Hand-over note: tilting rotary table, 400 mm

I visited a builder of three-axis vertical machining centres. Its customers want five-sided and five-axis work without buying a new machine, so it wants a CNC tilting rotary table with a 400 mm round face to sell with its machines. It will take 60 a year. Our works cost should stay under €24,000.

**Work**
- 200 kg with the face level, 100 kg tilted.
- Tilt ±110°, endless rotation, both at 100°/s.
- 785 N m of cutting torque on each axis.
- When held still: 1,700 N m on tilt and 1,100 N m on rotation. The face must also bear 17.7 kN pressing down, up to 125 mm off centre along the tilt axis.
- Positions within 60″ on tilt and 20″ on rotation, approached from one side.
- Existing fixtures use eight DIN 650 T-slots, 14H7 at 45°, and a central 120H7 bore. Shafts must pass right through at 120 mm.

**Machine**
- Its table has 18H7 T-slots at 100 mm pitch, for M16 bolts.
- It carries 1,200 kg with the work, so we may weigh 1,000 kg with motors.
- Room: 1,750 mm long and 750 mm front to back at any tilt. The level face may stand at most 480 mm above the machine table.
- It supplies oil at 3.43 MPa, 24 V, and 400 V servo drives in its own cabinet.

**Daily life**
- Flood coolant and iron chips. No cable or hose may cross the working space.
- Drive wear must be taken up with the table on the machine.
- It is craned on and off without work, on slings that may lean 45°.

We are a small machine-tool shop. We have no thread grinder, and our lathe lacks the torque to rough tough steel near 300 mm diameter.

---

**What the loads mean**

The 17.7 kN at 125 mm puts 17.7 × 0.125 = 2.2 kN m on the rotary bearing. The 200 kg of work is only 2 kN, so the pressing force sizes the structure. Cutting torque and holding torque are separate duties. A drive that gives 785 N m need not hold 1,700 N m if each axis has its own clamp.

**A cradle held at both ends**

A single arm would leave the front more open. But the load would then hang 525 mm from the tilt bearing, which makes 9.3 kN m on one bearing. I hang the cradle between a tilt housing and a tail support, and the tail takes 17.7 × 525 / 865 = 10.7 kN.

The face lies in the tilt axis, so tilting moves its centre nowhere. The cradle's lowest corner is 208 mm back and 214 mm down, a swing radius of 298 mm. With the axis 430 mm up, the tail foot lies 334 mm below it, which leaves 36 mm.

**Where the rotary motor goes**

Hung under the drum, a 200 mm motor would block the through bore. Even with the axis at the 480 mm limit it would swing 7 mm above a 54 mm base. So the motor sits beyond the tail bearing on the hollow trunnion and tilts with it. An input shaft and spur gears lead the drive back into the cradle. This costs length, which the brief has to spare.

**Worm or torque motor**

At about 30 kPa of air-gap shear, a torque motor with a Ø300 rotor would be 185 mm long for 785 N m. Two of them, with cooling and ring encoders, do not suit the cost aim.

A worm on an 84-tooth wheel behind a 28:40 spur stage gives 120:1, and 2,000 rpm becomes 100°/s. A single 120-tooth stage of the same module 3 would need a Ø361 wheel, 108 mm larger, and the bore that it is fitted through would grow with it.

At an assumed 45% efficiency in slow feed, the 20 N m tilt motor gives 20 × 120 × 0.45 = 1,080 N m. The 15 N m rotary motor gives 810 N m. The tilt motor has a brake, because the cradle hangs out of balance.

**A worm without a thread grinder**

At 785 N m the teeth carry 785 / 0.126 = 6.2 kN. The wheel is phosphor bronze. The worm is cut from steel sold at 450 HB, so no quench can distort it. Its seats are ground, and the flanks are hard turned last, running on those seats.

The two flanks have leads 1% above and below the mean. Each millimetre of axial shift therefore takes up 0.02 mm of play. Jack screws make the shift, reached through a cap on the housing's top and another in a bay at the cradle's back. The play is set to 0.03 mm, which is 49″ at the table.

**One spindle unit, used twice**

Both axes share wheel, hub, worm, bearings and clamp, so these pieces run at 120 a year. That serves the cost aim more than trimming the lighter axis would.

A 200 × 260 × 25 crossed roller bearing at the nose takes force and moment. A 140 × 175 × 18 ball bearing steadies the rear. Hub and retainer clamp the nose bearing's rings, since each seat is 0.5 mm shorter than what it holds. On the tilt axis the inner seat also holds a spacer. At the tail a needle bearing lets the cradle grow lengthwise.

The spindles are 42CrMo4. The mill roughs their steps and the lathe only finishes them.

**Holding with the machine's oil**

A ring piston, Ø260 by Ø186, pinches a 1 mm spring steel disc against a fixed ring. The oil gives 25,900 mm² × 3.43 MPa = 89 kN. I estimate 84 kN after the springs and the bending of the sheets. Two faces at 113 mm radius with friction 0.1 hold 2 × 0.1 × 84 × 113 = 1,900 N m. A 0.5 mm diaphragm between piston and disc passes the torque of the second face to the casting without play.

**Iron, steel and sheet**

At 60 a year sand castings pay for their patterns, and welded frames would need far more labour. Base, risers, both housings, cradle and the rotary worm's carrier are grey iron, with 1° of draft on most outer faces and extra stock where they are machined. The cradle is cored hollow to save mass. The small gear case is milled from iron bar.

The faceplate is C45, 42 mm thick, which leaves 19 mm under the T-slots at the rim and 13 mm over the recess and groove in its back. Its seat, bore and face are ground after the slots are cut. Covers are laser-cut sheet, bent and welded.

**Coolant out, leads out of the way**

A rim on the drum stands in a groove of the faceplate with gaps of 2 to 3.5 mm. Behind it are a drained well and a lip seal.

The tilt motor stands upright behind its housing, under a cover. The rotary clamp's hose runs through the Ø110 bore of the tilt spindle. The rotary motor's two leads lie in a coil of 2.75 turns inside the tail cover, which winds and unwinds over the 220°. Clips at both ends keep the pull off the plugs.

Switches trip at 111° and a solid stop stands at 118°.

**Building and servicing it**

The tilt housing gets its bearing, spindle, hub and wheel first. The wheel is tapped true on the running spindle before its twelve M8 are tightened. Clamp and worm follow, and the unit goes onto its riser and the keyed base. The cradle is built the same way and hung on the tilt spindle. The tail unit slides up and is screwed to arm and base. Sleeve, faceplate, motors, hoses and covers come last.

To adjust the rotary worm, the cradle's back is tilted up so that the oil stays in. The motor cover lifts off once its plugs are pulled through a hatch.

**Check against the brief**

- **Face and fixtures:** met. 400 mm, eight 14H7 slots, and a 120 mm bore right through.
- **Fit on the machine:** met. 18 mm keys, and hold-down holes at ±100 and ±200 mm.
- **Room:** length met at 1,565 of 1,750 mm, face at 430 of 480 mm. Depth is about 671 of 750 mm over the swing, but the machine's own plugs, behind the rear sockets, are not counted. They and their leads have 79 mm, so angled plugs must be chosen and drawn in.
- **Mass:** met, at 850 of 1,000 kg with motors, and 1,050 of 1,200 kg with the work.
- **Tilt, rotation and speed:** met. ±110°, endless, 100°/s.
- **Payload:** met level, where 200 kg is a ninth of the pressing force. The tilted 100 kg is to be tested with the tilt drive, once its moment and the cradle's are known.
- **Cutting torque:** to be tested. Rotation has only 25 N m in hand, and below 44% efficiency needs a stronger motor. Tilt has 295 N m, which must also cover the cradle's imbalance.
- **Holding torque:** to be tested. 1,900 N m is calculated for both axes at an assumed friction. On tilt the cradle's imbalance may use up the 200 N m in hand, as 160 kg hung 127 mm below the axis would. It must be worked out before release; if it is more, the cradle needs a counterweight or the clamp a larger piston.
- **17.7 kN:** to be worked out, then tested, on castings and bearings. Across the tilt axis the clamp holds this force only to 1,900 / 17.7 = 107 mm off centre.
- **Accuracy:** to be tested. There is no ring encoder on the table, which saves cost but leaves wheel errors unmeasured. 20″ is 0.012 mm at the teeth, so the control must correct these errors, or an encoder be added.
- **Coolant:** sealing to be tested. No lead or hose crosses the working space: met.
- **Wear take-up on the machine:** met: 3 mm of worm travel takes up 0.06 mm of play.
- **Lifting:** to be tested. Swivel eyebolts rated 750 kg each see up to 5.2 kN, or 71%. The iron round them needs a proof lift.
- **Supplies:** met. 3.43 MPa, 24 V and 400 V.
- **Cost:** not costed, which must be done against the €24,000 before release. The shared spindle unit, sand castings, worm drive and missing ring encoders serve it.

Two more points stay open. The worm's flanks are softer than a case-hardened thread, so play will need taking up sooner; the buyer must say how often he allows. The bronze wheel grows more than the iron round it, and I estimate that a warm unit keeps only about 0.005 mm of its play. If a warm run leaves none, the cold setting must be widened.

design.py (build123d, millimetres) builds the pieces and their assembly, and ends with product, the parts list, where each made piece names the folder of its shop programs. Its other words: bodies: what moves as one, the first standing still; joins: how the copies of a body hold; joints: a tree, each at 0 in the pose drawn; stops: copies that meet at the end of a range; couples: gears, screws, belts and cables; springs: their two ends; cables: drawn only; order: each copy with the way it comes from, and how far; show: about six seconds of the product at work; stands: false if it is held, hung or bolted down; mounted: what a wall, door or bench holds; carries: the load of its use; yearly: how many are made in a year; spec: the ratings, loads, sizes and flows of such a product; drives: what moves each axis; tools: tool points with their payload; tolerances: datums, sizes and fits that matter, by piece. Part 1 of 5:

FILE: design.py
"""Two-axis CNC tilting rotary table with a 400 mm faceplate.

x runs along the tilt axis toward the tail, y to the rear, z up. Castings and covers are drawn where they stand;
the pieces of the two spindle units and of the gear trains are drawn about their own axis z.
"""

from dataclasses import dataclass, replace
from functools import cache
from math import acos, atan2, copysign, cos, degrees, dist, hypot, pi, radians, sin, sqrt, tan

from build123d import *


# ---------------------------------------------------------------- sizes

AXIS_Z = 430  # the tilt axis lies in the face of the table
TILT_RANGE = 110
TABLE_TURN = -16
THROUGH_BORE = 120
DRAFT = 1
STOCK = 3  # on cast faces that are machined
BLEND, SMALL_BLEND = 6, 4
FIT = 0.04  # comes off a spigot
SLIP = 0.1  # comes off a ring that slides into a wide bore; it is set true with a dial gauge before its screws are tightened
PRESS, DOWEL_PRESS = 0.03, 0.02
LEAD_IN = 1
EDGE_BREAK = 0.3  # the programs take so much off the square cut edges that a hand meets
RAMP_ANGLE, MOUTH_RELIEF, PISTON_RAMP = 20, 1.5, 3  # O-rings go in over ramps: so much wider a side at a unit's bore, so long at the piston
DOWEL_LENGTH, DOWEL_SLIDE = 30, 1  # in the risers and the cradle's tail arm, the second dowel stands in a slot that is so much longer each way
GASKET, GASKET_GAP, FOAM, FOAM_GAP = 1, 0.8, 3, 2  # as cut and as squeezed; the other flat joints have flange sealant

BASE_X, BASE_Y, BASE_STEP = (-572, 536), 258, 32
DECK_X, DECK_Y, DECK_Z = (-564, 520), 250, 54
BASE_STOCK = 2.5
BASE_POCKETS_X = [(-535, -335), (-270, -100), (-80, 80), (100, 270), (335, 495)]
BASE_POCKET_Y, BASE_POCKET_DEPTH = (28, 190), 22
HOLD_DOWN_X, HOLD_DOWN_Y = 302, (100, 200)  # for M16 bolts in T-slots at the 100 mm pitch of ISO 299
LIFTING_HOLE = (270, 236)
KEY_WIDTH, KEY_LENGTH, KEY_SEAT = 18, 40, 6  # 18h7, for the 18H7 T-slot of the machine table
RISER_KEYS_X, TABLE_KEYS_X = (-530, -375, 400, 485), (-480, 480)

FOOT_Z, FOOT_SCREW_Y, FOOT_BLEND, SPOT_FACE, RISER_PARTING = 96, 233, 5, 1, 92
TILT_RISER_X, TILT_RISER_Y, TILT_RISER_TOP = (-565, -338), (-193, 205), 219
TILT_FOOT_SCREWS_X = (-547, -452, -357)
RISER_WALL, RISER_ROOF = 26, 30
NOTCH_X, NOTCH_Y, NOTCH_Z, NOTCH_RISE = 65, 52, (116, 171), 22  # lifting pockets in the two outer corners
DATA_PLATE, DATA_PLATE_Z, PLATE_THICK = (106, 50), 184, 1.5

TAIL_X = (420, 508)
TAIL_FOOT_X, TAIL_FOOT_SCREWS_X = (368, 518), (385, 441, 497)
TAIL_RISER_TOP, TAIL_NECK, TAIL_HIP, TAIL_HEEL_Y = 282, (160, 263), (210, 165), 200
TAIL_NECK_BLEND, TAIL_HIP_BLEND = 30, 12
TAIL_RISER_WALL = 24
TAIL_R, TAIL_PAD_Z, TAIL_RIB, TAIL_WEB_Y = 122, 309, 12, 104
TAIL_SCREWS_X, TAIL_SCREW_Y = (440, 488), 143  # a dowel stands between each pair
TAIL_RING_X, TAIL_RING_D, TAIL_RING_CIRCLE = 408, 248, 232
TAIL_BEARING, TAIL_BEARING_X, TAIL_SEAL = (170, 215, 45), 442, (180, 200, 15)
TAIL_EYE_X, TAIL_EYE_TURN = 465, -25
TAIL_BOSS_D, TAIL_BOSS_HEIGHT = 34, 11

HOUSING_X, HOUSING_Y, HOUSING_TOP = (-564, -373), (-190, 208), 596
HOUSING_PARTING, HOUSING_STOCK = -528, 4.5
HOUSING_CHAMFER = ((-138, HOUSING_TOP), (HOUSING_Y[0], 554))
SHOULDER_R = 170  # at the parting; it falls away with the draft
SHOULDER_EDGE = [(-530, 558), (-497, 541), (-460, 520), (-422, 497), (-397, 474), (-381, 444), (-368, 385)]  # x, z in the front face
SHOULDER_STEP = ((-526, HOUSING_TOP), (-511, 556))
LIP_X, LIP_Z, GUTTER = -355, 257, (12, 6)
FIN_X, FIN_Y, FIN_Z = -347, 196, 325  # the flange that closes the motor cover
CHAMBER_X, CHAMBER_Y, CHAMBER_Z = (-514, -422), (-168, 84), (250, 570)
HOUSING_PLATE = (-544, -394, 250, 465)
HOUSING_WINDOW, WINDOW_RADIUS = (-508, -428, 275, 440), 12
ACCESS_THICK, ACCESS_INSET, ACCESS_GAP = 8, 8, 0.8
ACCESS_SEAL_OFFSET, ACCESS_SEAL_DEPTH = 8, 2.3  # the plate lies on iron, and squeezes an O-ring round the window by 23%
TOP_PLATE, TOP_WINDOW = (-527, -461, -28, 54), (-512, -474, -12, 38)
WORM_CAP_D, WORM_CAP_THICK, WORM_CAP_SUNK, WORM_CAP_CIRCLE = 106, 6, 2, 96
HOUSING_EYES = [(-547, -120), (-400, 155)]
HOUSING_SCREWS = [(x, y) for x in (-524, -396) for y in (-110, 78)]
HOUSING_DOWELS, HOUSING_DOWEL_D = [(-540, -172), (-396, 178)], 12

# The table is lifted on a three-leg sling by three swivel eyebolts, whose rings turn into the pull
EYE_THREAD, EYE_SHANK, EYE_TAPPED, EYE_DRILLED, EYE_KEY = 12, 18, 21, 24, 8
EYE_COLLAR, EYE_BORE, EYE_SECTION, EYE_HEIGHT = (30, 8), 30, 10, 52
SLING_ANGLE, SLING_PULL = 45, 5200  # off the vertical, and the newtons in the leg that carries most

CRADLE_X, CRADLE_Y, CRADLE_Z = (-337, 390), 153, (216, 378)
CRADLE_PARTING, CRADLE_STOCK, CRADLE_WALL = 319, 5.5, 24
SLOPE_TOP_Y = -45
DRUM_R, DRUM_TOP, DRUM_CHAMFER, DRUM_BLEND = 206, 386, 1.5, 8
LABYRINTH_D, LABYRINTH_TOP, LABYRINTH_GAP = 310, 392, 2  # a rim on the drum stands in a groove of the faceplate and keeps coolant off the seal
PAD_X, PAD_WIDTH, PAD_HOLE_Y, PAD_PIN_Y = 248, 52, 98, -142
ARM_R, ARM_CIRCLE, ARM_INNER_X, ARM_SEAT = 100, 170, (-313, 368), (-326, 382)
TAIL_ARM_ANGLES, DRIVE_ARM_ANGLES = range(60, 211, 30), range(-15, 196, 30)
BULGE_X, BULGE_TOP = 342, 487
GREASE_BOSS = (357, -112, 360)
OIL_FILLER_AT = (135, 180, 376)  # over the rotary worm
WORM_BOSS_X, WORM_BOSS_TOP, BACK_Y = -188, 361, 208
BAY_X, BAY_Y, BAY_TOP = -189, 90, 360  # the back of the left beam is set in under its top, so that a key reaches the rotary worm's screws
ADJUSTER_SEAT, ADJUSTER_MOUTH, ADJUSTER_WAY_D = 5, 17, 90  # the seat of the cap over them and its bore lie so deep; the way behind is cored
CRADLE_PLATE, CRADLE_WINDOW = (142, 284, 229, 307), (180, 266, 244, 292)
ARM_COVER_THICK, BOTTOM_COVER_THICK, BOTTOM_COVER_INSET = 7.5, 3, 9  # the arm cover is ground on both faces and left bare where the trunnion bears
ARM_DOWEL_ANGLES = (30, 240)
GEAR_FLOOR_X = 350
ARM_SPIGOTS = (136, 90)  # drive side, tail side

FACE_D, FACE_THICK, FACE_SCREW_CIRCLE = 400, 42, 250
SLOTS, SLOT_WIDTH, SLOT_NECK, SLOT_UNDERCUT, SLOT_END_R = 8, 14, 14, (23, 9), 107  # DIN 650 T-slots 14H7, for M12 nuts
TICKS, TICK_D, TICK_DEPTH, TICK_LENGTHS = 72, 1.5, 0.5, (7, 4)
SLEEVE_D, SLEEVE_LENGTH, SLEEVE_CIRCLE = 150, 40, 135
SLEEVE_PLAY, SLEEVE_SUNK = 0.02, 0.2  # it stands in the spindle and centres the faceplate, all three ground; work lies clear of its top

# The spindle unit, the same on both axes. z runs from the middle of the worm wheel toward the load
WHEEL_X, WHEEL_Z = -494, 303
WORM_MODULE, WHEEL_TEETH, WORM_CENTRES, LEAD_ANGLE, PRESSURE_ANGLE = 3, 84, 151, 3.47, 20
WHEEL_WIDTH, WHEEL_BODY_D, RIM_WIDTH, RIM_D = 34, 236, 24, 262
WHEEL_CROWN = 0.12  # the hob is a little oversize, so each flank falls away by this toward the faces of the rim and clears the worm's tips
WHEEL_D = WORM_MODULE * WHEEL_TEETH / cos(radians(LEAD_ANGLE))
WORM_D = 2 * WORM_CENTRES - WHEEL_D
WORM_LEAD = pi * WHEEL_D / WHEEL_TEETH
DUAL_LEAD = 0.01  # the flanks' leads are so much longer and shorter: each mm that the worm is shifted toward its gear takes up 0.02 of backlash
WORM_BACKLASH = 0.03  # as set cold; the bronze wheel takes most of it up when it is warm
MAIN_BEARING, REAR_BEARING = (200, 260, 25), (140, 175, 18)
NOSE_SEAL, REAR_SEAL, SHAFT_SEAL = (220, 250, 12), (140, 160, 12), (30, 47, 7)
UNIT_D, UNIT_CIRCLE, WHEEL_ROOM_D, SHOULDER_D = 296, 278, 263, 244
HUB_FRONT, HUB_D, HUB_FLANGE_D, HUB_BORE = 38, 190, 226, 144
HUB_CIRCLE, RIM_CIRCLE, DISC_CIRCLE = 168, 210, 159
RETAINER_THICK, RETAINER_SEAL_Z = 15, 3
NIP = 0.5  # both seats of the main bearing are so much shorter than its rings, so that retainer and hub clamp the rings and nothing else
TILT_BEARING_Z = HOUSING_X[1] - WHEEL_X - RETAINER_THICK - MAIN_BEARING[2]
CLAMP_RING_Z, RING_GAP, CLAMP_GAP, DISC_D, DISC_THICK = (-48, -36), 0.05, 0.1, 240, 1  # the hub is faced to suit, which sets the gaps
DISC_FREE, DISC_RELIEF = (172, 212), 1  # between these diameters the disc bends over to the clamp ring
DISC_Z = CLAMP_RING_Z[0] - RING_GAP - DISC_THICK
DIAPHRAGM_D, DIAPHRAGM_THICK = (206, 262), 0.5  # bore and clamped rim; it lies between piston and disc, and holds that face's torque without play
DIAPHRAGM_Z = DISC_Z - CLAMP_GAP - DIAPHRAGM_THICK
PISTON_D, PISTON_THICK = (186, 260), 12  # 89 kN at 3.43 MPa, 84 net: two faces at a friction of 0.1 hold 1900 N m
PISTON_CORNER = 1  # radius of the floor corners of the cylinder's ring groove, and the piston's chamfer that clears them
PISTON_LIFT = 0.2  # the springs draw it so far back from the diaphragm
PISTON_Z = DIAPHRAGM_Z - PISTON_LIFT - PISTON_THICK
CYLINDER_BACK, CYLINDER_END, CYLINDER_HUB_D, PORT_R = -70, -87, 208, 114
REAR_BEARING_Z = CYLINDER_END + REAR_SEAL[2]
SPRING_D, SPRING_WIRE, SPRING_COILS, SPRING_FREE, SPRING_CIRCLE, SPRING_POCKET = 7, 1.2, 4, 13.5, 250, 8
SPRING_FITTED = SPRING_POCKET + CLAMP_RING_Z[0] - PISTON_Z - PISTON_THICK + DISC_RELIEF
CORD, CORD_GROOVE, CORD_DEPTH = 3, 4, 2.5
SPINDLE_RAMP = (3.5, 7)  # radial and axial, the lead-in of DIN 3760 for the rear seal; it lies clear of both lips
SPINDLE_END = CYLINDER_END - 1 - SPINDLE_RAMP[1]
TILT_BORE, TILT_FLANGE_D, ROTARY_FLANGE_D, FACE_SPIGOT = 110, 290, 280, 6
DOG_R, DOG_WIDTH, DOG_THICK, DOG_CIRCLE = 99, 30, 12, 122
STOP_THICK = CYLINDER_END - SPINDLE_END + DOG_THICK
DOG_DOWEL, STOP_DOWEL, STOP_DOWEL_SUNK = (6, 20), (8, 20), 12
STOP_ANGLE, STOP_BORE, STOP_CIRCLE = 118, 158, 192  # the dog meets the stop block at this tilt
SWITCH_ANGLES, SWITCH_GAP, SWITCH_LENGTH, BRACKET_R = (-120, 0, 120), 0.75, 30, (109, 133)  # and trips a switch at 111 degrees

# Worm and spur trains. z runs along the worm from its middle toward its gear
WORM_LENGTH, THRUST_BEARING, THRUST_Z, RADIAL_Z = 76, (20, 47, 14), -72, 90
CASE_D, CASE_FLANGE_D, CASE_FLATS, CASE_Z, CASE_CIRCLE, CASE_SEAT_Z = 60, 84, 72, (-116, -106, -68), 72, -101
SEAT_RING_THICK = 2  # hardened; the jack screws stand on it, and have 3 mm of travel to take up wear
SHAFT_BEARING, IDLER_BEARING = (25, 52, 15), (25, 47, 12)
SPUR_MODULE, PINION_TEETH, GEAR_TEETH, TILT_IDLER_TEETH, ROTARY_IDLER_TEETH = 2, 28, 40, 38, 66
SPUR_WIDTH, SPUR_BACKLASH, GEAR_LENGTH, PINION_LENGTH, IDLER_WIDTH = 24, 0.1, 38, 50, 26
GEAR_BORE, MOTOR_SHAFT_D = 20, 24
KEYS = {GEAR_BORE: (6, 6, 3.5, 2.8), MOTOR_SHAFT_D: (8, 7, 4, 3.3)}  # DIN 6885: width, height, depth in shaft and in hub
SHAFT_KEY_LENGTH, SHAFT_SHORT, WASHER_THICK = 28, 0.5, 5
PIN_COLLAR, PIN_SPIGOT = 7, (20, 16)
COUPLING_D, COUPLING_LENGTH, COUPLING_SEAT, SHAFT_D = 44, 71, 33, 30
JAW_D, JAW_HUB, JAW_GAP, JAW_LENGTH, JAW_ANGLE = 55, 30, 18, 16, 24  # jaw coupling of size 24
INPUT_COLLAR = 12
TILT_TEETH_Z = RADIAL_Z + SHAFT_BEARING[2] + GEAR_LENGTH - SPUR_WIDTH
ROTARY_TEETH_Z = GEAR_FLOOR_X + PIN_COLLAR + 1
TRANSFER_BEARING_Z = ROTARY_TEETH_Z + SPUR_WIDTH - GEAR_LENGTH - SHAFT_BEARING[2]
TILT_TRAIN_ANGLE = 14
CARRIER_Z, CARRIER_FLANGE, CARRIER_BLOCK, CARRIER_ROOM = (-140, 168), (54, 12), (35, 42), (-124, 152, 39)
CARRIER_ENDS, CARRIER_CORNER, CARRIER_ROOT = (CASE_SEAT_Z, 106), 20, 2  # the two bearing blocks and the spine between them are one body
CARRIER_HOLLOW = [(-CARRIER_BLOCK[1], -82), (32, -26), (32, 80), (-CARRIER_BLOCK[1], 84)]  # x, z round wheel and worm; at 785 N m it gives 0.024 mm, at under 60 MPa
BATH_TOP, HAUNCH_R = 26, 131  # the ceiling carries the main bearing all round; from this radius it rises at 45 degrees, 3.5 mm clear of carrier and worm
CLIP_GROOVE = (55, 2.15)

# Servo motors with a 130 mm flange
MOTOR_SQUARE, MOTOR_PILOT, MOTOR_CIRCLE, MOTOR_FLANGE, MOTOR_SHAFT = 130, (110, 5), 145, 14, 55
TILT_MOTOR_LENGTH, ROTARY_MOTOR_LENGTH, ROTARY_MOTOR_X, ADAPTER_D = 250, 200, 555, 184
MOTOR_PLATE_TOP = AXIS_Z - TILT_TEETH_Z - SPUR_WIDTH + MOTOR_SHAFT
MOTOR_PLATE_THICK, PLATE_GAP, PLATE_SETBACK, PLATE_CHAMFER = 15, FOAM_GAP, 0.5, 1.5  # a foam strip fills the gap to the cover, sealant that to the housing
GEAR_CASE, GEAR_CASE_BODY = (-546, -378, 338, 259), (-526, -396)  # x from, x to, back, underside
MANIFOLD, MANIFOLD_HEIGHT, VALVES_X, VALVE_Y, PRESSURE_SWITCH_OFFSET = (-686, -586, 258, 348), 60, (-660, -618), 303, 32

SHEET, FLANGE_SHEET = 2, 3
END_COVER_X, END_COVER_Y, END_COVER_HALF, END_COVER_Z, END_COVER_RIDGE, END_FLANGE_HALF = -636, 10, 146, (290, 546, 580), 22, 172
HOOD_X, HOOD_Y, HOOD_Z = (-693, -566, -349), (238, 356, 372), (320, 597)
BOX_X, BOX_Y, BOX_Z, COLLAR_THICK = -803, (253, 356), (424, 546), 12
ROOF_PLATE = (-472, -420, 310, 346)
HOOD_FRAME_THICK, HOOD_FRAME_WINDOW, HOOD_FRAME_SCREWS = 6, (-535, -390, 575), (-545, -380, 385, 548)
HATCH, HATCH_WINDOW = (-685, -592, 398, 592), (-675, -602, 420, 570)  # x from, x to, z from, z to in the back of the motor cover
TIE_SCREW_INSET, END_TIES_Y, BOX_TIE_Y = 7, 92, 337
TAIL_COVER_X, TAIL_COVER_BEND = 760, 13
TAIL_COVER = [(-168, 241), (232, 241), (232, 533), (-10, 559), (-168, 547)]
END_GLAND_AT, PLATE_GLAND_AT = (-600, 400), (-555, 262)  # x, z in the end cover and x, y in the motor plate
GLAND_THREAD, EARTH_STUD = (32, 1.5), (5, 12)
POWER_THREAD, SIGNAL_THREAD, ENCODER_THREAD = 25, 20, 16  # sockets M23, M17 and M12, so that no plug fits another's socket

# The two leads of the rotary motor lie side by side in a coil round a drum, between a clip on the drum and one on the cover's floor.
# Over the whole tilt the coil breathes between radii of 104 and 131, and no bend in it is under 8 diameters of the thicker lead
POWER_LEAD, FEEDBACK_LEAD = 11, 7
LEAD_COIL_X, LEAD_COIL_R, LEAD_COIL_TURNS, LEAD_COIL_PITCH = 640, 116, 2.75, 24
CABLE_DRUM_X, CABLE_DRUM_ROLL, CABLE_DRUM_TAB, CABLE_DRUM_SCREW_X = (537, 668), 358, (40, 22), 546  # the flat tab for the clip: width, length
CLIP_D, CLIP_WIDTH, CLIP_WALL, CLIP_FOOT, CLIP_REACH = POWER_LEAD + FEEDBACK_LEAD, 12, 3, 2, 19

# ---------------------------------------------------------------- sketches, turned profiles and holes

LEFT, RIGHT, FRONT, BACK, DOWN, UP = (-1, 0, 0), (1, 0, 0), (0, -1, 0), (0, 1, 0), (0, 0, -1), (0, 0, 1)
ON_FLOOR = (Align.CENTER, Align.CENTER, Align.MIN)
LEAN = tan(radians(DRAFT))
PITCH = {3: 0.5, 4: 0.7, 5: 0.8, 6: 1, 8: 1.25, 10: 1.5, 12: 1.75, 16: 2}
CLEARANCE = {3: 3.4, 4: 4.5, 5: 5.5, 6: 6.6, 8: 9, 10: 11, 12: 13.5, 16: 17.5}
CLAMPING_MOUTH, WIDE_MOUTH = (13, 6), (16, 6)
DRILL_POINT = 0.3  # of the diameter, at 118 degrees
COUNTERBORE = {4: 8, 5: 10, 6: 11, 8: 14, 10: 18, 12: 22, 16: 26}


def at_x(x):
    """Sketch plane with coordinates y, z; it faces +x."""
    return Plane.YZ.offset(x)


def at_y(y):
    """Sketch plane with coordinates x, z; it faces -y."""
    return Plane.XZ.offset(-y)


def at_z(z):
    return Plane.XY.offset(z)


def polar(r, angle, centre=(0, 0)):
    return centre[0] + r * cos(radians(angle)), centre[1] + r * sin(radians(angle))


def circle_of(d, angles, z):
    return [(*polar(d / 2, a), z) for a in angles]


def round_tilt_axis(d, angles, x):
    return [(x, *polar(d / 2, a, (0, AXIS_Z))) for a in angles]


def corners(a0, a1, b0, b1, inset=0):
    return [(a0 + inset, b0 + inset), (a1 - inset, b0 + inset), (a1 - inset, b1 - inset), (a0 + inset, b1 - inset)]


def outline(points, radius=0):
    """A polygon whose corners are rounded; a third number at a point is that corner's own radius."""
    if sum(p[0] * q[1] - q[0] * p[1] for p, q in zip(points, points[1:] + points[:1])) < 0:
        points = points[::-1]
    ends, edges = [], []
    for before, here, after in zip(points[-1:] + points[:-1], points, points[1:] + points[:1]):
        p, r = Vector(here[:2]), here[2] if len(here) > 2 else radius
        u, v = (Vector(before[:2]) - p).normalized(), (Vector(after[:2]) - p).normalized()
        half = radians(u.get_angle(v)) / 2
        ends.append((p + u * r / tan(half), p + (u + v).normalized() * (r / sin(half) - r), p + v * r / tan(half), r))
    for (start, middle, end, r), following in zip(ends, ends[1:] + ends[:1]):
        if r:
            edges.append(Edge.make_three_point_arc(start, middle, end))
        if (following[0] - end).length > 1e-6:
            edges.append(Edge.make_line(end, following[0]))
    return Face(Wire(edges))


def span(a0, a1, b0, b1, radius=0):
    return outline(corners(a0, a1, b0, b1), radius)


def disc(d, centre=(0, 0)):
    return Face(Wire.make_circle(d / 2)).moved(Location(centre))


def slot(a, b, width):
    along = degrees(atan2(b[1] - a[1], b[0] - a[0]))
    return span(-width / 2, dist(a, b) + width / 2, -width / 2, width / 2, width / 2).moved(Location(a, along))


def inset(points, by, closed=True):
    """The line that runs at a distance on the left of the given one."""
    out = []
    for k, p in enumerate(points):
        legs = [(points[k - 1], p)] * (closed or k > 0) + [(p, points[(k + 1) % len(points)])] * (closed or k < len(points) - 1)
        normals = [Vector(a[1] - b[1], b[0] - a[0]).normalized() for a, b in legs]
        mitre = (normals[0] + normals[-1]) / (1 + normals[0].dot(normals[-1]))
        out.append((p[0] + by * mitre.X, p[1] + by * mitre.Y))
    return out


def turns_left(a, b, c):
    return (b[0] - a[0]) * (c[1] - b[1]) > (b[1] - a[1]) * (c[0] - b[0])


def bent(points, radius, thick=SHEET):
    """The section of a bent sheet that lies on the left of a line, with this inside radius at every bend."""
    left = [turns_left(*three) for three in zip(points, points[1:], points[2:])]
    near = [0, *(radius + thick * turn for turn in left), 0]
    far = [0, *(radius + thick * (not turn) for turn in left), 0]
    return outline([(*p, r) for p, r in zip(points, near)] + [(*p, r) for p, r in zip(inset(points, thick, False), far)][::-1])


def seamed(points, leg):
    """A closed outline as the lines of a wall and of a floor; their welded seams lie a short leg round the corner, under it and behind it."""
    (front, bottom), (back, _), (_, top) = points[:3]
    return ([(back, top - leg), *points[2:], points[0], (front + leg, bottom)],
            [(front + leg, bottom), points[1], (back, top - leg)])


@dataclass(frozen=True)
class Turned:
    """A round piece along z: from start, each step is (diameter, z at its end); a groove is (root diameter, z, z)."""
    start: float
    outside: list
    inside: list = ()
    grooves: list = ()
    inner_grooves: list = ()
    chamfer: float = 0.5
    coned: float = None  # the step of this diameter is chamfered right down to its neighbours
    ramp: tuple = ()  # radial and axial size of a seal's lead-in, outside at the start

    @property
    def end(self):
        return self.outside[-1][1]

    def line(self, inner=False):
        """Radius and z along the outside or the bore, with every outward edge chamfered."""
        steps, sign = (self.inside, -1) if inner else (self.outside, 1)
        points, z = [], self.start
        for k, (d, end) in enumerate(steps):
            drops = [sign * (d - steps[n][0]) / 2 if 0 <= n < len(steps) else 9 for n in (k - 1, k + 1)]
            first, last = (drop if d == self.coned else min(self.chamfer, drop) if drop > 0.2 else 0 for drop in drops)
            points += [(d / 2 - sign * first, z)] * bool(first) + [(d / 2, z + first), (d / 2, end - last)] + [(d / 2 - sign * last, end)] * bool(last)
            z = end
        if self.ramp and not inner:
            points[:2] = [(steps[0][0] / 2 - self.ramp[0], self.start), (steps[0][0] / 2, self.start + self.ramp[1])]
        return points[:1] + [p for p, before in zip(points[1:], points) if dist(p, before) > 1e-6]

    def section(self):
        face = outline(self.line() + (self.line(True)[::-1] or [(0, self.end), (0, self.start)]))
        for d, z0, z1 in self.grooves:
            face -= span(d / 2, max(step[0] for step in self.outside), z0, z1) & span(0, next(s[0] for s in self.outside if s[1] >= z1) / 2 + 1, z0, z1)
        for d, z0, z1 in self.inner_grooves:
            face -= span(0, d / 2, z0, z1)
        return Plane.XZ * face


@dataclass(frozen=True)
class Holes:
    """Like holes: their mouths, the way into the metal, the drilled size, and what is done to them after."""
    name: str
    at: list
    way: tuple
    d: float
    depth: float
    through: bool = False
    tap: float = 0
    pitch: float = 0
    thread: float = 0
    head: tuple = ()  # counterbore: diameter, depth
    sink: float = 0  # countersink, 90 degrees
    reamed: bool = False
    pointed: bool = False  # the counterbore ends in the point of a twist drill

    def places(self, above=0):
        """Where a screw bears: on the mouth or on the floor of the counterbore."""
        sunk = (self.head[1] if self.head else 0) - above
        return [Plane(Vector(p) + Vector(self.way) * sunk, z_dir=-Vector(self.way)).location for p in self.at]


def tapped(name, size, at, way, thread, through=False, pitch=0, head=()):
    pitch = pitch or PITCH[size]
    return Holes(name, at, way, round((size - pitch) * 10 + 0.01) / 10, thread if through else thread + round(3 * pitch), through, size, pitch, thread, head)


def eye_holes(name, at):
    return replace(tapped(name, EYE_THREAD, at, DOWN, EYE_TAPPED), depth=EYE_DRILLED)


def clear(name, size, at, way, depth, sunk=0, countersunk=False):
    return Holes(name, at, way, CLEARANCE[size], depth, True, head=(COUNTERBORE[size], sunk) if sunk else (), sink=2.24 * size * countersunk)


def clamping(name, at, way, d, depth, through=False, mouth=CLAMPING_MOUTH):
    """Holes through which a casting is screwed to the machine table, with the heads below its face."""
    return Holes(name, at, way, d, depth, through, head=mouth, pointed=True)


def doweled(name, d, at, way, depth, through=False):
    return Holes(name, at, way, d, depth, through, reamed=True)


def carried_through(holes, thick, press=0):
    """The dowel holes of a plate that lies on these holes. Both are reamed as one at assembly; if the plate grips the dowels, with an undersize reamer, and the others are then opened."""
    return replace(holes, at=under(holes, -thick), d=holes.d - press, depth=thick, through=True)


def first_of(holes):
    return replace(holes, at=holes.at[:1])


def dowel_slot(holes):
    """The floor of the slot for the second of two dowels; it points at the first, so that their distance may vary."""
    first, second = map(Vector, under(holes, holes.depth))
    return Plane(second, x_dir=second - first, z_dir=-Vector(holes.way)) * slot((-DOWEL_SLIDE, 0), (DOWEL_SLIDE, 0), holes.d)


def under(holes, depth):
    """The points that lie so far under the mouths of some holes."""
    return [tuple(Vector(p) + Vector(holes.way) * depth) for p in holes.at]


def drill(*tables, above=2):
    """Cuts tables of holes out of the piece that is being built."""
    cutters = []
    for holes in tables:
        steps = [s for s in (holes.head, (holes.tap, holes.thread), (holes.d, holes.depth + holes.through / 2)) if s and s[0]]
        if holes.through and holes.tap:
            steps = steps[:-2] + [(holes.tap, steps[-1][1])]
        points, z = [(0, -above)], -above
        if holes.sink:
            z = (holes.sink - steps[0][0]) / 2
            points += [(holes.sink / 2, -above), (holes.sink / 2, 0)]
        for d, depth in steps:
            points += [(d / 2, z), (d / 2, depth)]
            z = depth + holes.pointed * DRILL_POINT * (d - holes.d)
        cutter = Solid.revolve(Plane.XZ * outline(points + [(0, z)]), 360, Axis.Z)
        cutters.append([cutter.moved(Plane(p, z_dir=holes.way).location) for p in holes.at])
    for same in cutters:
        add(same, mode=Mode.SUBTRACT)


def bore(mouth, way, steps, lead_in=LEAD_IN):
    """Cuts a stepped bore; each step is (diameter, depth from the mouth) and starts with a lead-in."""
    points, z = [(0, -1), (steps[0][0] / 2 + lead_in, -1)], 0
    for d, depth in steps:
        points += [(d / 2 + lead_in, z)] * bool(lead_in) + [(d / 2, z + lead_in), (d / 2, depth)]
        z = depth
    add(Solid.revolve(Plane.XZ * outline(points[:2] + points[2 + (not lead_in):] + [(0, z)]), 360, Axis.Z).moved(Plane(mouth, z_dir=way).location), mode=Mode.SUBTRACT)


def turned_piece(shape, *tables):
    with BuildPart() as piece:
        revolve(shape.section(), Axis.Z)
        drill(*tables, above=0.3)
    return piece.part


def flat_piece(face, thick, *tables):
    with BuildPart() as piece:
        extrude(face, thick)
        drill(*tables)
    return piece.part


def edges_where(piece, test):
    return [edge for edge in piece.edges() if all(test(edge @ t) for t in (0, 0.3, 0.7, 1))]


# ---------------------------------------------------------------- where the spindle units and the gear trains stand

TILT_UNIT = Plane((WHEEL_X, 0, AXIS_Z), x_dir=DOWN, z_dir=RIGHT).location
ROTARY_UNIT = Pos(0, 0, WHEEL_Z)
WORM_IN_UNIT = Plane((0, WORM_CENTRES, 0), x_dir=BACK, z_dir=RIGHT).location
TILT_TRAIN, ROTARY_TRAIN = TILT_UNIT * WORM_IN_UNIT, ROTARY_UNIT * WORM_IN_UNIT


def centres(*teeth):
    return SPUR_MODULE * sum(teeth) / 2


def idler_between(pinion, teeth):
    """The idler's centre, on the lower side of the line from the worm to the pinion."""
    a, b, c = centres(GEAR_TEETH, teeth), centres(PINION_TEETH, teeth), hypot(*pinion)
    return polar(a, degrees(atan2(pinion[1], pinion[0]) + acos((a * a + c * c - b * b) / (2 * a * c))))


def placed(frame, points):
    return [tuple((frame * Pos(*p)).position) for p in points]


TILT_IDLER = polar(centres(GEAR_TEETH, TILT_IDLER_TEETH), TILT_TRAIN_ANGLE)
TILT_PINION = polar(centres(PINION_TEETH, TILT_IDLER_TEETH), TILT_TRAIN_ANGLE, TILT_IDLER)
ROTARY_PINION = (-WORM_CENTRES, AXIS_Z - WHEEL_Z)
ROTARY_IDLER = idler_between(ROTARY_PINION, ROTARY_IDLER_TEETH)
TILT_IDLER_XY, TILT_MOTOR_XY = (p[:2] for p in placed(TILT_TRAIN, [TILT_IDLER, TILT_PINION]))
ROTARY_IDLER_YZ = placed(ROTARY_TRAIN, [ROTARY_IDLER])[0][1:]

UNIT_ANGLES = range(15, 360, 30)
BESIDE_WORM = (75, 105)  # here the worm is in the way, and the cylinder's screws end in the clamp ring
LONG_SCREW_ANGLES = [a for a in UNIT_ANGLES if a not in BESIDE_WORM]
CASE_SCREW_ANGLES, JACK_ANGLES = (18, 162, 198, 342), (45, 135, 225, 315)


def nose_bore(above):
    """The steps that take the retainer and the main bearing, from a face that lies above the bearing."""
    return [(UNIT_D, above + NIP), (MAIN_BEARING[1], above + MAIN_BEARING[2]), (SHOULDER_D, above + MAIN_BEARING[2] + 14)]


def clamp_bore(depth):
    """The steps that take the cylinder and let the wheel pass."""
    return [(UNIT_D, depth), (WHEEL_ROOM_D, depth + 22)]


def seal_ramp(relief=0):
    """Radius and depth at both ends of the ramp that leads an O-ring into a unit's bore, behind a relief of this depth."""
    return (UNIT_D / 2 + MOUTH_RELIEF, relief), (UNIT_D / 2, relief + MOUTH_RELIEF / tan(radians(RAMP_ANGLE)))


def cut_seal_ramp(mouth, way, relief=0):
    wide, narrow = seal_ramp(relief)
    section = Plane.XZ * outline([(0, -1), (wide[0], -1), wide, narrow, (0, narrow[1])])
    add(Solid.revolve(section, 360, Axis.Z).moved(Plane(mouth, z_dir=way).location), mode=Mode.SUBTRACT)


def unit_core(bearing_z, back, front):
    """The section of the core that leaves stock in the bores of a spindle unit and ends in two prints."""
    nose = bearing_z + MAIN_BEARING[2] - NIP + STOCK
    steps = [(UNIT_D, CLAMP_RING_Z[1] - STOCK), (WHEEL_ROOM_D, bearing_z - 14), (SHOULDER_D, bearing_z + STOCK), (MAIN_BEARING[1], nose), (UNIT_D, front)]
    return Turned(back, [(d - 2 * STOCK, z) for d, z in steps], chamfer=0).section()


# ---------------------------------------------------------------- base

TILT_FOOT_HOLES = clear("foot screws", 16, [(x, s * FOOT_SCREW_Y, FOOT_Z) for s in (-1, 1) for x in TILT_FOOT_SCREWS_X], DOWN, FOOT_Z - DECK_Z, SPOT_FACE)
TAIL_FOOT_HOLES = replace(TILT_FOOT_HOLES, at=[(x, s * FOOT_SCREW_Y, FOOT_Z) for s in (-1, 1) for x in TAIL_FOOT_SCREWS_X], head=(COUNTERBORE[16], 2 * SPOT_FACE))
BASE_FOOT_HOLES = tapped("riser screws", 16, under(TILT_FOOT_HOLES, FOOT_Z - DECK_Z) + under(TAIL_FOOT_HOLES, FOOT_Z - DECK_Z), DOWN, 32)
BASE_HOLD_DOWNS = Holes("hold-down bolts", [(a * HOLD_DOWN_X, b * y, DECK_Z) for a in (-1, 1) for b in (-1, 1) for y in HOLD_DOWN_Y], DOWN, 22, DECK_Z, True)
BASE_SMALL_HOLES = Holes("locating holes", [(a * LIFTING_HOLE[0], b * LIFTING_HOLE[1], DECK_Z) for a in (-1, 1) for b in (-1, 1)], DOWN, 14, DECK_Z, True)
BASE_KEY_HOLES = [tapped("riser keys", 6, [(x, 0, DECK_Z - KEY_SEAT) for x in RISER_KEYS_X], DOWN, 14),
                  tapped("table keys", 6, [(x, 0, KEY_SEAT) for x in TABLE_KEYS_X], UP, 14)]
RISER_KEY_SEATS = [(DECK_X[0], RISER_KEYS_X[1] + KEY_LENGTH / 2), (RISER_KEYS_X[2] - KEY_LENGTH / 2, DECK_X[1])]


def keyway(x0, x1):
    return slot((x0, 0), (x1, 0), KEY_WIDTH)


def base_pockets():
    y0, y1 = BASE_POCKET_Y
    return [at_z(-BASE_STOCK) * span(x0, x1, *ys, 20) for x0, x1 in BASE_POCKETS_X for ys in ((y0, y1), (-y1, -y0))]


@cache
def base_casting():
    with BuildPart() as casting:
        parting = at_z(BASE_STEP) * span(BASE_X[0] - STOCK, BASE_X[1] + STOCK, -BASE_Y - STOCK, BASE_Y + STOCK, 4)
        extrude(parting, BASE_STOCK, taper=DRAFT)
        extrude(parting, -BASE_STEP - BASE_STOCK, taper=DRAFT)
        extrude(at_z(BASE_STEP) * span(DECK_X[0] - STOCK, DECK_X[1] + STOCK, -DECK_Y - STOCK, DECK_Y + STOCK, 4), DECK_Z + BASE_STOCK - BASE_STEP, taper=DRAFT)
        extrude(base_pockets(), BASE_POCKET_DEPTH + BASE_STOCK, taper=3 * DRAFT, mode=Mode.SUBTRACT)
        fillet(edges_where(casting, lambda p: abs(p.Z - BASE_POCKET_DEPTH) < 0.01), 8)
    return casting.part


def make_base_plate():
    with BuildPart() as base:
        extrude(span(*BASE_X, -BASE_Y, BASE_Y), BASE_STEP)
        extrude(span(*DECK_X, -DECK_Y, DECK_Y), DECK_Z)
        add(base_casting(), mode=Mode.INTERSECT)
        extrude(keyway(*BASE_X), KEY_SEAT, mode=Mode.SUBTRACT)
        extrude([at_z(DECK_Z) * keyway(*seat) for seat in RISER_KEY_SEATS], -KEY_SEAT, mode=Mode.SUBTRACT)
        drill(BASE_FOOT_HOLES, BASE_HOLD_DOWNS, BASE_SMALL_HOLES, *BASE_KEY_HOLES)
    return base.part


KEY_HEIGHT = 2 * KEY_SEAT - 1
KEY_HOLE = clear("screw", 6, [(0, 0, KEY_HEIGHT)], DOWN, KEY_HEIGHT, 6.5)


def key_outline(stock=0):
    half = (KEY_WIDTH - 0.02) / 2 + stock
    return span(-KEY_LENGTH / 2, KEY_LENGTH / 2, -half, half, 2)


def make_locating_key():
    return flat_piece(key_outline(), KEY_HEIGHT, KEY_HOLE)


# ---------------------------------------------------------------- risers

RISER_CEILING = TILT_RISER_TOP - RISER_ROOF
RISER_LEFT_FACE = Plane((TILT_RISER_X[0] + LEAN * (DATA_PLATE_Z - RISER_PARTING), 0, DATA_PLATE_Z), x_dir=FRONT, z_dir=(-1, 0, LEAN)).location
DATA_PLATE_HOLES = clear("screws", 3, [(*p, PLATE_THICK) for p in corners(-DATA_PLATE[0] / 2, DATA_PLATE[0] / 2, -DATA_PLATE[1] / 2, DATA_PLATE[1] / 2, 6)], DOWN, PLATE_THICK)
RISER_HOUSING_HOLES = clear("housing screws", 12, [(x, y, RISER_CEILING) for x, y in HOUSING_SCREWS], UP, RISER_ROOF, SPOT_FACE)
TILT_RISER_DOWELS = doweled("dowels", HOUSING_DOWEL_D, [(*p, TILT_RISER_TOP) for p in HOUSING_DOWELS], DOWN, DOWEL_LENGTH / 2 + 2)
TILT_RISER_SIDE_HOLES = [
    tapped("data plate", 3, placed(RISER_LEFT_FACE, under(DATA_PLATE_HOLES, PLATE_THICK)), tuple(Vector(1, 0, -LEAN).normalized()), 8),
    tapped("cable clips", 6, [(TILT_RISER_X[0], y, 117) for y in (-70, -35, 35, 70)], RIGHT, 12),
    tapped("guard", 10, [(x, TILT_RISER_Y[0], 146) for x in (-476, -360)], BACK, 14)]


def riser_notches():
    """Sketch and half the width of the core in each outer corner."""
    deep, out = NOTCH_X * NOTCH_Y / hypot(NOTCH_X, NOTCH_Y), 70
    section = outline([(0, NOTCH_Z[0], 4), (out, NOTCH_Z[0]), (out, NOTCH_Z[1] + NOTCH_RISE), (deep, NOTCH_Z[1] + NOTCH_RISE), (0, NOTCH_Z[1], 4)])
    cores = []
    for y, side in zip(TILT_RISER_Y, (-1, 1)):
        outward = Vector(-NOTCH_Y, side * NOTCH_X).normalized()
        middle = (TILT_RISER_X[0] + NOTCH_X / 2, y - side * NOTCH_Y / 2)
        cores.append(Plane(middle, x_dir=outward, z_dir=outward.cross(Vector(UP))) * section)
    return cores, 0.6 * hypot(NOTCH_X, NOTCH_Y)


@cache
def tilt_riser_casting():
    with BuildPart() as casting:
        foot = at_z(RISER_PARTING) * span(*TILT_RISER_X, -DECK_Y - 0.5, DECK_Y + 0.5)
        extrude(foot, FOOT_Z - RISER_PARTING, taper=DRAFT)
        extrude(foot, DECK_Z - STOCK - RISER_PARTING, taper=DRAFT)
        extrude(at_z(RISER_PARTING) * span(*TILT_RISER_X, *TILT_RISER_Y), TILT_RISER_TOP + STOCK - RISER_PARTING, taper=DRAFT)
        fillet(edges_where(casting, lambda p: abs(p.Z - FOOT_Z) < 0.01 and abs(p.Y) < FOOT_SCREW_Y), FOOT_BLEND)
    return casting.part


def riser_hollows():
    """Where the two hollows open in the foot"""
    (x0, x1), wall = TILT_RISER_X, RISER_WALL
    return [at_z(DECK_Z - STOCK) * outline([(x0 + wall - 4, side * wall / 2), (x1 - wall, side * wall / 2), (x1 - wall, y - side * wall),
                                            (x0 + NOTCH_X + 8, y - side * wall), (x0 + wall - 4, y - side * (NOTCH_Y + 14))], 12) for y, side in zip(TILT_RISER_Y, (-1, 1))]


def tilt_riser_cores():
    notches, half = riser_notches()
    with BuildPart() as cores:
        extrude(riser_hollows(), RISER_CEILING - DECK_Z + STOCK, taper=DRAFT)
        fillet(edges_where(cores, lambda p: abs(p.Z - RISER_CEILING) < 0.01), 4)
        extrude(notches, half, both=True)
    return cores.solids()


def make_tilt_riser():
    with BuildPart() as riser:
        add(tilt_riser_casting())
        add(tilt_riser_cores(), mode=Mode.SUBTRACT)
        split(bisect_by=at_z(DECK_Z), keep=Keep.TOP)
        split(bisect_by=at_z(TILT_RISER_TOP), keep=Keep.BOTTOM)
        extrude(at_z(DECK_Z) * keyway(*TILT_RISER_X), KEY_SEAT, mode=Mode.SUBTRACT)
        extrude(dowel_slot(TILT_RISER_DOWELS), TILT_RISER_DOWELS.depth, mode=Mode.SUBTRACT)
        drill(TILT_FOOT_HOLES, RISER_HOUSING_HOLES, first_of(TILT_RISER_DOWELS), *TILT_RISER_SIDE_HOLES)
    return riser.part


def data_plate_outline():
    return span(-DATA_PLATE[0] / 2, DATA_PLATE[0] / 2, -DATA_PLATE[1] / 2, DATA_PLATE[1] / 2, 3)


def make_data_plate():
    return flat_piece(data_plate_outline(), PLATE_THICK, DATA_PLATE_HOLES)


TAIL_HOUSING_FEET = clear("foot screws", 12, [(x, s * TAIL_SCREW_Y, TAIL_PAD_Z) for s in (-1, 1) for x in TAIL_SCREWS_X], DOWN, TAIL_PAD_Z - TAIL_RISER_TOP, SPOT_FACE)
TAIL_RISER_TOP_HOLES = tapped("housing screws", 12, under(TAIL_HOUSING_FEET, TAIL_PAD_Z - TAIL_RISER_TOP), DOWN, 24)

TAIL_RISER_DOWELS = replace(TILT_RISER_DOWELS, at=[(sum(TAIL_SCREWS_X) / 2, s * TAIL_SCREW_Y, TAIL_RISER_TOP) for s in (-1, 1)])
TAIL_RISER_SIDE_HOLES = tapped("guard", 10, [(TAIL_EYE_X, 2 - TAIL_HIP[0], 150)], BACK, 14)


def mirrored(points):
    """Half an outline, on the side of +y, completed."""
    return points + [(-p[0], *p[1:]) for p in points[::-1]]


@cache
def tail_riser_casting():
    x0, x1 = TAIL_X
    upright = mirrored([(TAIL_HEEL_Y, FOOT_Z - 8), (*TAIL_HIP, TAIL_HIP_BLEND), (*TAIL_NECK, TAIL_NECK_BLEND), (TAIL_NECK[0], TAIL_RISER_TOP + STOCK + 1)])
    foot = at_x(x0) * span(-DECK_Y - 0.5, DECK_Y + 0.5, DECK_Z - STOCK - 1, FOOT_Z)
    wall = TAIL_RISER_WALL
    hollow = [(wall / 2, FOOT_Z + 2), (TAIL_HEEL_Y - wall, FOOT_Z + 2), (TAIL_HIP[0] - wall, TAIL_HIP[1] - 4), (TAIL_NECK[0] - 20, TAIL_NECK[1] - 14), (wall / 2, TAIL_NECK[1] - 14)]
    halves = []
    for x in TAIL_FOOT_X:
        with BuildPart() as half:
            extrude(at_x(x0) * outline(upright), x1 - x0, taper=DRAFT)
            extrude(foot, x - x0, taper=DRAFT)
            fillet(edges_where(half, lambda p: abs(p.Z - FOOT_Z) < 2 and abs(p.Y) < TAIL_HIP[0] and (abs(p.X - x0) < 0.01 or abs(p.Y) > TAIL_NECK[0])), FOOT_BLEND)
        halves.append(half.part)
    with BuildPart() as casting:
        add(halves)
        extrude([at_x(x1) * outline([(s * y, z) for y, z in hollow], 16) for s in (-1, 1)], x0 + wall - x1, taper=2 * DRAFT, mode=Mode.SUBTRACT)
        fillet(edges_where(casting, lambda p: abs(p.X - x0 - wall) < 0.01), 8)
    return casting.part


def make_tail_riser():  # its top is finished to suit, which brings both bearings to one height
    with BuildPart() as riser:
        add(tail_riser_casting())
        split(bisect_by=at_z(DECK_Z), keep=Keep.TOP)
        split(bisect_by=at_z(TAIL_RISER_TOP), keep=Keep.BOTTOM)
        extrude(at_z(DECK_Z) * keyway(*TAIL_FOOT_X), KEY_SEAT, mode=Mode.SUBTRACT)
        extrude(dowel_slot(TAIL_RISER_DOWELS), TAIL_RISER_DOWELS.depth, mode=Mode.SUBTRACT)
        drill(TAIL_FOOT_HOLES, TAIL_RISER_TOP_HOLES, first_of(TAIL_RISER_DOWELS), TAIL_RISER_SIDE_HOLES)
    return riser.part


# ---------------------------------------------------------------- tilt housing

PLUG_THREAD, PLUG_SEAT = (20, 1.5), (29, 4)
SMALL_PLUG_THREAD, SMALL_PLUG_SEAT = (14, 1.5), (21, 3)
WORM_AT_TOP = (WHEEL_X, WORM_CENTRES, HOUSING_TOP)
WORM_AT_FOOT = (WHEEL_X, WORM_CENTRES, TILT_RISER_TOP)
BORE_CAP = (100, 10)
HOUSING_CLAMP_BORE = clamp_bore(WHEEL_X + CLAMP_RING_Z[1] - HOUSING_X[0])
HOUSING_NOSE_BORE = nose_bore(RETAINER_THICK)
THRUST_BORE = [(WORM_CAP_D, WORM_CAP_SUNK + WORM_CAP_THICK + GASKET_GAP), (CASE_FLANGE_D + 2, HOUSING_TOP - AXIS_Z + CASE_SEAT_Z), (CASE_D, HOUSING_TOP - AXIS_Z + CASE_Z[2] + 2)]
RADIAL_DEPTH = AXIS_Z - TILT_RISER_TOP - RADIAL_Z
GEAR_BORE_STEPS = [(BORE_CAP[0], RADIAL_DEPTH - SHAFT_BEARING[2] - 3), (SHAFT_BEARING[1], RADIAL_DEPTH + 2), (SHAFT_SEAL[1], RADIAL_DEPTH + 13)]
GEAR_CASE_TOP = MOTOR_PLATE_TOP - MOTOR_PLATE_THICK
GEAR_CASE_FLOOR = AXIS_Z - TILT_TEETH_Z - SPUR_WIDTH - 1 - PIN_COLLAR
IDLER_ROOM = SPUR_MODULE * (TILT_IDLER_TEETH + 2) + 4


def plug_hole(name, at, way, depth, through=True):
    return tapped(name, PLUG_THREAD[0], at, way, depth, through, PLUG_THREAD[1], PLUG_SEAT)


def small_plug_hole(name, at, way, depth, through=False):
    return tapped(name, SMALL_PLUG_THREAD[0], at, way, depth, through, SMALL_PLUG_THREAD[1], SMALL_PLUG_SEAT)


def access_holes(plate, y):
    return clear("screws", 5, [(x, y, z) for x, z in corners(*plate, ACCESS_INSET)], BACK, ACCESS_THICK, 5.5)


def access_outline(plate, y, gap=0):
    """The recess of an access plate, or with a gap the plate itself."""
    return at_y(y) * outline(corners(*plate, gap), ACCESS_INSET - gap)


def end_cover_outline(half, bottom, shoulder, top):
    return [(END_COVER_Y + y, z) for y, z in [(-half, bottom), (half, bottom), (half, shoulder), (END_COVER_RIDGE, top), (-END_COVER_RIDGE, top), (-half, shoulder)]]


HOUSING_PLATE_HOLES = access_holes(HOUSING_PLATE, HOUSING_Y[0])
TOP_PLATE_HOLES = clear("screws", 4, [(x, y, HOUSING_TOP - 1) for x, y in corners(*TOP_PLATE, 7)], DOWN, FLANGE_SHEET, countersunk=True)
WORM_CAP_HOLES = clear("screws", 4, circle_of(WORM_CAP_CIRCLE, JACK_ANGLES, WORM_CAP_THICK), DOWN, WORM_CAP_THICK, countersunk=True)
TILT_CAP_AT = Pos(WHEEL_X, WORM_CENTRES, HOUSING_TOP - WORM_CAP_SUNK - WORM_CAP_THICK)
END_FLANGE_HOLES = clear("screws", 5, [(HOUSING_X[0] - FLANGE_SHEET, END_COVER_Y + y, z) for y, z in
                                       [(s * (END_FLANGE_HALF - 9), z) for s in (-1, 1) for z in (283, 425, 548)] + [(0, 588)]], RIGHT, FLANGE_SHEET)
BRACKET_EAR = (116, 534)
BRACKET_HOLES = clear("screws", 6, [(HOUSING_X[0] - FLANGE_SHEET, s * BRACKET_EAR[0], BRACKET_EAR[1]) for s in (-1, 1)], RIGHT, FLANGE_SHEET)
GEAR_CASE_EAR = 22
GEAR_CASE_HOLES = clear("housing screws", 8, [(x, HOUSING_Y[1] + GEAR_CASE_EAR, z) for x in (GEAR_CASE[0] + 9, GEAR_CASE[1] - 9) for z in (GEAR_CASE[3] + 11, GEAR_CASE_TOP - 11)], FRONT, GEAR_CASE_EAR, SPOT_FACE)
GEAR_CASE_DOWELS = doweled("housing dowels", 8, [(x, y, (GEAR_CASE[3] + GEAR_CASE_TOP) / 2) for x, y, _ in GEAR_CASE_HOLES.at[::2]], FRONT, GEAR_CASE_EAR, True)
HOOD_FRAME_HOLES = clear("housing screws", 6, [(x, HOUSING_Y[1] + FOAM_GAP + HOOD_FRAME_THICK, z) for x, z in corners(*HOOD_FRAME_SCREWS)], FRONT, HOOD_FRAME_THICK)
HOUSING_LEFT_HOLES = [
    tapped("cylinder screws", 8, placed(TILT_UNIT, circle_of(UNIT_CIRCLE, LONG_SCREW_ANGLES, CLAMP_RING_Z[1])), RIGHT, 20),
    tapped("end cover", 5, under(END_FLANGE_HOLES, FLANGE_SHEET), RIGHT, 11),
    tapped("switch bracket", 6, under(BRACKET_HOLES, FLANGE_SHEET), RIGHT, 12),
    tapped("spare", 10, [(HOUSING_X[0], -140, 580), (HOUSING_X[0], 194, 575)], RIGHT, 12)]
HOUSING_RIGHT_HOLES = [tapped("retainer screws", 8, placed(TILT_UNIT, circle_of(UNIT_CIRCLE, UNIT_ANGLES, TILT_BEARING_Z + MAIN_BEARING[2] - NIP)), LEFT, 16)]
HOUSING_EYE_HOLES = eye_holes("eyebolts", [(*p, HOUSING_TOP) for p in HOUSING_EYES])
HOUSING_TOP_PLUGS = small_plug_hole("spare ports", [(-396, y, HOUSING_TOP) for y in (62, 20)], DOWN, 18)
HOUSING_TOP_HOLES = [
    HOUSING_EYE_HOLES, HOUSING_TOP_PLUGS,
    tapped("spare", 6, [(-436, 26, HOUSING_TOP)], DOWN, 10),
    tapped("top plate", 4, under(TOP_PLATE_HOLES, FLANGE_SHEET + GASKET_GAP), DOWN, 9),
    tapped("worm cap", 4, placed(TILT_CAP_AT, under(WORM_CAP_HOLES, WORM_CAP_THICK + GASKET_GAP)), DOWN, 8)]
HOUSING_CASE_HOLES = tapped("bearing case", 6, placed(TILT_TRAIN, circle_of(CASE_CIRCLE, CASE_SCREW_ANGLES, CASE_SEAT_Z)), DOWN, 21)
HOUSING_BOTTOM_HOLES = [tapped("riser screws", 12, under(RISER_HOUSING_HOLES, RISER_ROOF), UP, 19), replace(TILT_RISER_DOWELS, way=UP)]
HOUSING_FILLER = plug_hole("oil level plug", [(-501, HOUSING_Y[0], 492)], BACK, 47)
HOUSING_FRONT_HOLES = [tapped("access plate", 5, under(HOUSING_PLATE_HOLES, ACCESS_THICK), BACK, 11), HOUSING_FILLER]
HOUSING_BACK_HOLES = [tapped("gear case", 8, under(GEAR_CASE_HOLES, GEAR_CASE_EAR), FRONT, 17), doweled("gear case", 8, under(GEAR_CASE_DOWELS, GEAR_CASE_EAR), FRONT, DOWEL_LENGTH / 2 + 2),
                      tapped("motor cover", 6, under(HOOD_FRAME_HOLES, HOOD_FRAME_THICK + FOAM_GAP), FRONT, 11)]

# The housing is screwed to the machine table through these holes; those that open the oil bath or the motor cover are plugged
HOUSING_LONG_HOLES = [(-146, 237), (30, 237), (88, 582)]
HOUSING_CLAMP_HOLES = [
    clamping("clamping holes, left", [(HOUSING_X[0], *p) for p in HOUSING_LONG_HOLES], RIGHT, 9, 108),
    clamping("clamping holes, right", [(LIP_X if z < LIP_Z else HOUSING_X[1], y, z) for y, z in HOUSING_LONG_HOLES], LEFT, 9, 106),
    clamping("gutter drains", [(HOUSING_X[1] + 9.5, y, TILT_RISER_TOP) for y in (-170, 170)], UP, 7, LIP_Z - TILT_RISER_TOP, True),
    clamping("cover holes", [(FIN_X - 12, HOUSING_Y[1], z) for z in (345, 578)], FRONT, 7, HOUSING_Y[1] - FIN_Y, True)]
HOUSING_PLUGGED_HOLES = [
    replace(tapped("foot plugs", 16, [(WHEEL_X, y, TILT_RISER_TOP) for y in (-2, 28)], UP, 14), d=14, depth=18),
    replace(tapped("back plugs", 16, [(-440, HOUSING_Y[1], z) for z in (365, 420)], FRONT, 13), d=14, depth=17)]
HOUSING_PLUGGED_PILOTS = [replace(h, d=8, depth=depth, through=True, tap=0, thread=0) for h, depth in zip(HOUSING_PLUGGED_HOLES, (33, 26))]
HOUSING_FIN_PLUGS = tapped("cover plugs", 16, HOUSING_CLAMP_HOLES[3].at, FRONT, HOUSING_Y[1] - FIN_Y, True)
HOUSING_DRAINS = [replace(plug_hole("oil drain", holes.at[1:2], holes.way, 17, False), head=()) for holes in HOUSING_CLAMP_HOLES[:2]]  # it crosses a hole in the foot


def shoulder_section(x, front_z, less=0):
    """The air over the shoulder at x: the barrel round the spindle, which runs out at a tangent into the front face."""
    r = SHOULDER_R - (x - HOUSING_PARTING) * 1.1 * LEAN - less
    front = (HOUSING_Y[0], front_z - AXIS_Z)
    last = degrees(atan2(front[1], front[0])) % 360
    tangent = last - degrees(acos(r / hypot(*front)))
    angles = [104 + (last + 7 - 104) * k / 7 for k in range(8)]
    line = [(8, AXIS_Z + r + 6)] + [polar(r / cos(radians(max(a - tangent, 0))), a, (0, AXIS_Z)) for a in angles]
    frame = [line[-1], (-260, line[-1][1]), (-260, 640), (8, 640), line[0]]
    return at_x(x) * Face(Wire([Edge.make_spline([Vector(p) for p in line], parameters=list(range(9))), *(Edge.make_line(a, b) for a, b in zip(frame, frame[1:]))]))


def housing_outline(stock=0):
    (y0, y1), z0 = HOUSING_Y, TILT_RISER_TOP
    return inset([(y0, z0), (y1, z0), (y1, HOUSING_TOP), *HOUSING_CHAMFER], -stock)


def housing_relief(stock=0):
    """What is taken off the spindle's side, between the lip and the flange at the back."""
    far = 60
    return at_x(HOUSING_X[1] + stock) * outline([(HOUSING_Y[0] - far, LIP_Z + stock), (HOUSING_Y[1] + far, LIP_Z + stock), (HOUSING_Y[1] + far, FIN_Z - stock),
                                                 (FIN_Y - stock, FIN_Z - stock), (FIN_Y - stock, HOUSING_TOP + far), (HOUSING_Y[0] - far, HOUSING_TOP + far)])


@cache
def housing_casting():
    (x0, z0), (x1, z1) = SHOULDER_STEP
    with BuildPart() as air:
        add(Solid.make_loft([shoulder_section(*station).outer_wire() for station in SHOULDER_EDGE]))
        split(bisect_by=Plane((x0, 0, z0), z_dir=(z0 - z1, 0, x1 - x0)), keep=Keep.TOP)
        split(bisect_by=at_x(HOUSING_PARTING), keep=Keep.TOP)
    with BuildPart() as casting:
        parting = at_x(HOUSING_PARTING) * outline(housing_outline(HOUSING_STOCK))
        extrude(parting, FIN_X + STOCK - HOUSING_PARTING, taper=DRAFT)
        extrude(parting, HOUSING_X[0] - STOCK - HOUSING_PARTING, taper=DRAFT)
        extrude(housing_relief(STOCK), 40, taper=-DRAFT, mode=Mode.SUBTRACT)
        add(air.part, mode=Mode.SUBTRACT)
    return casting.part
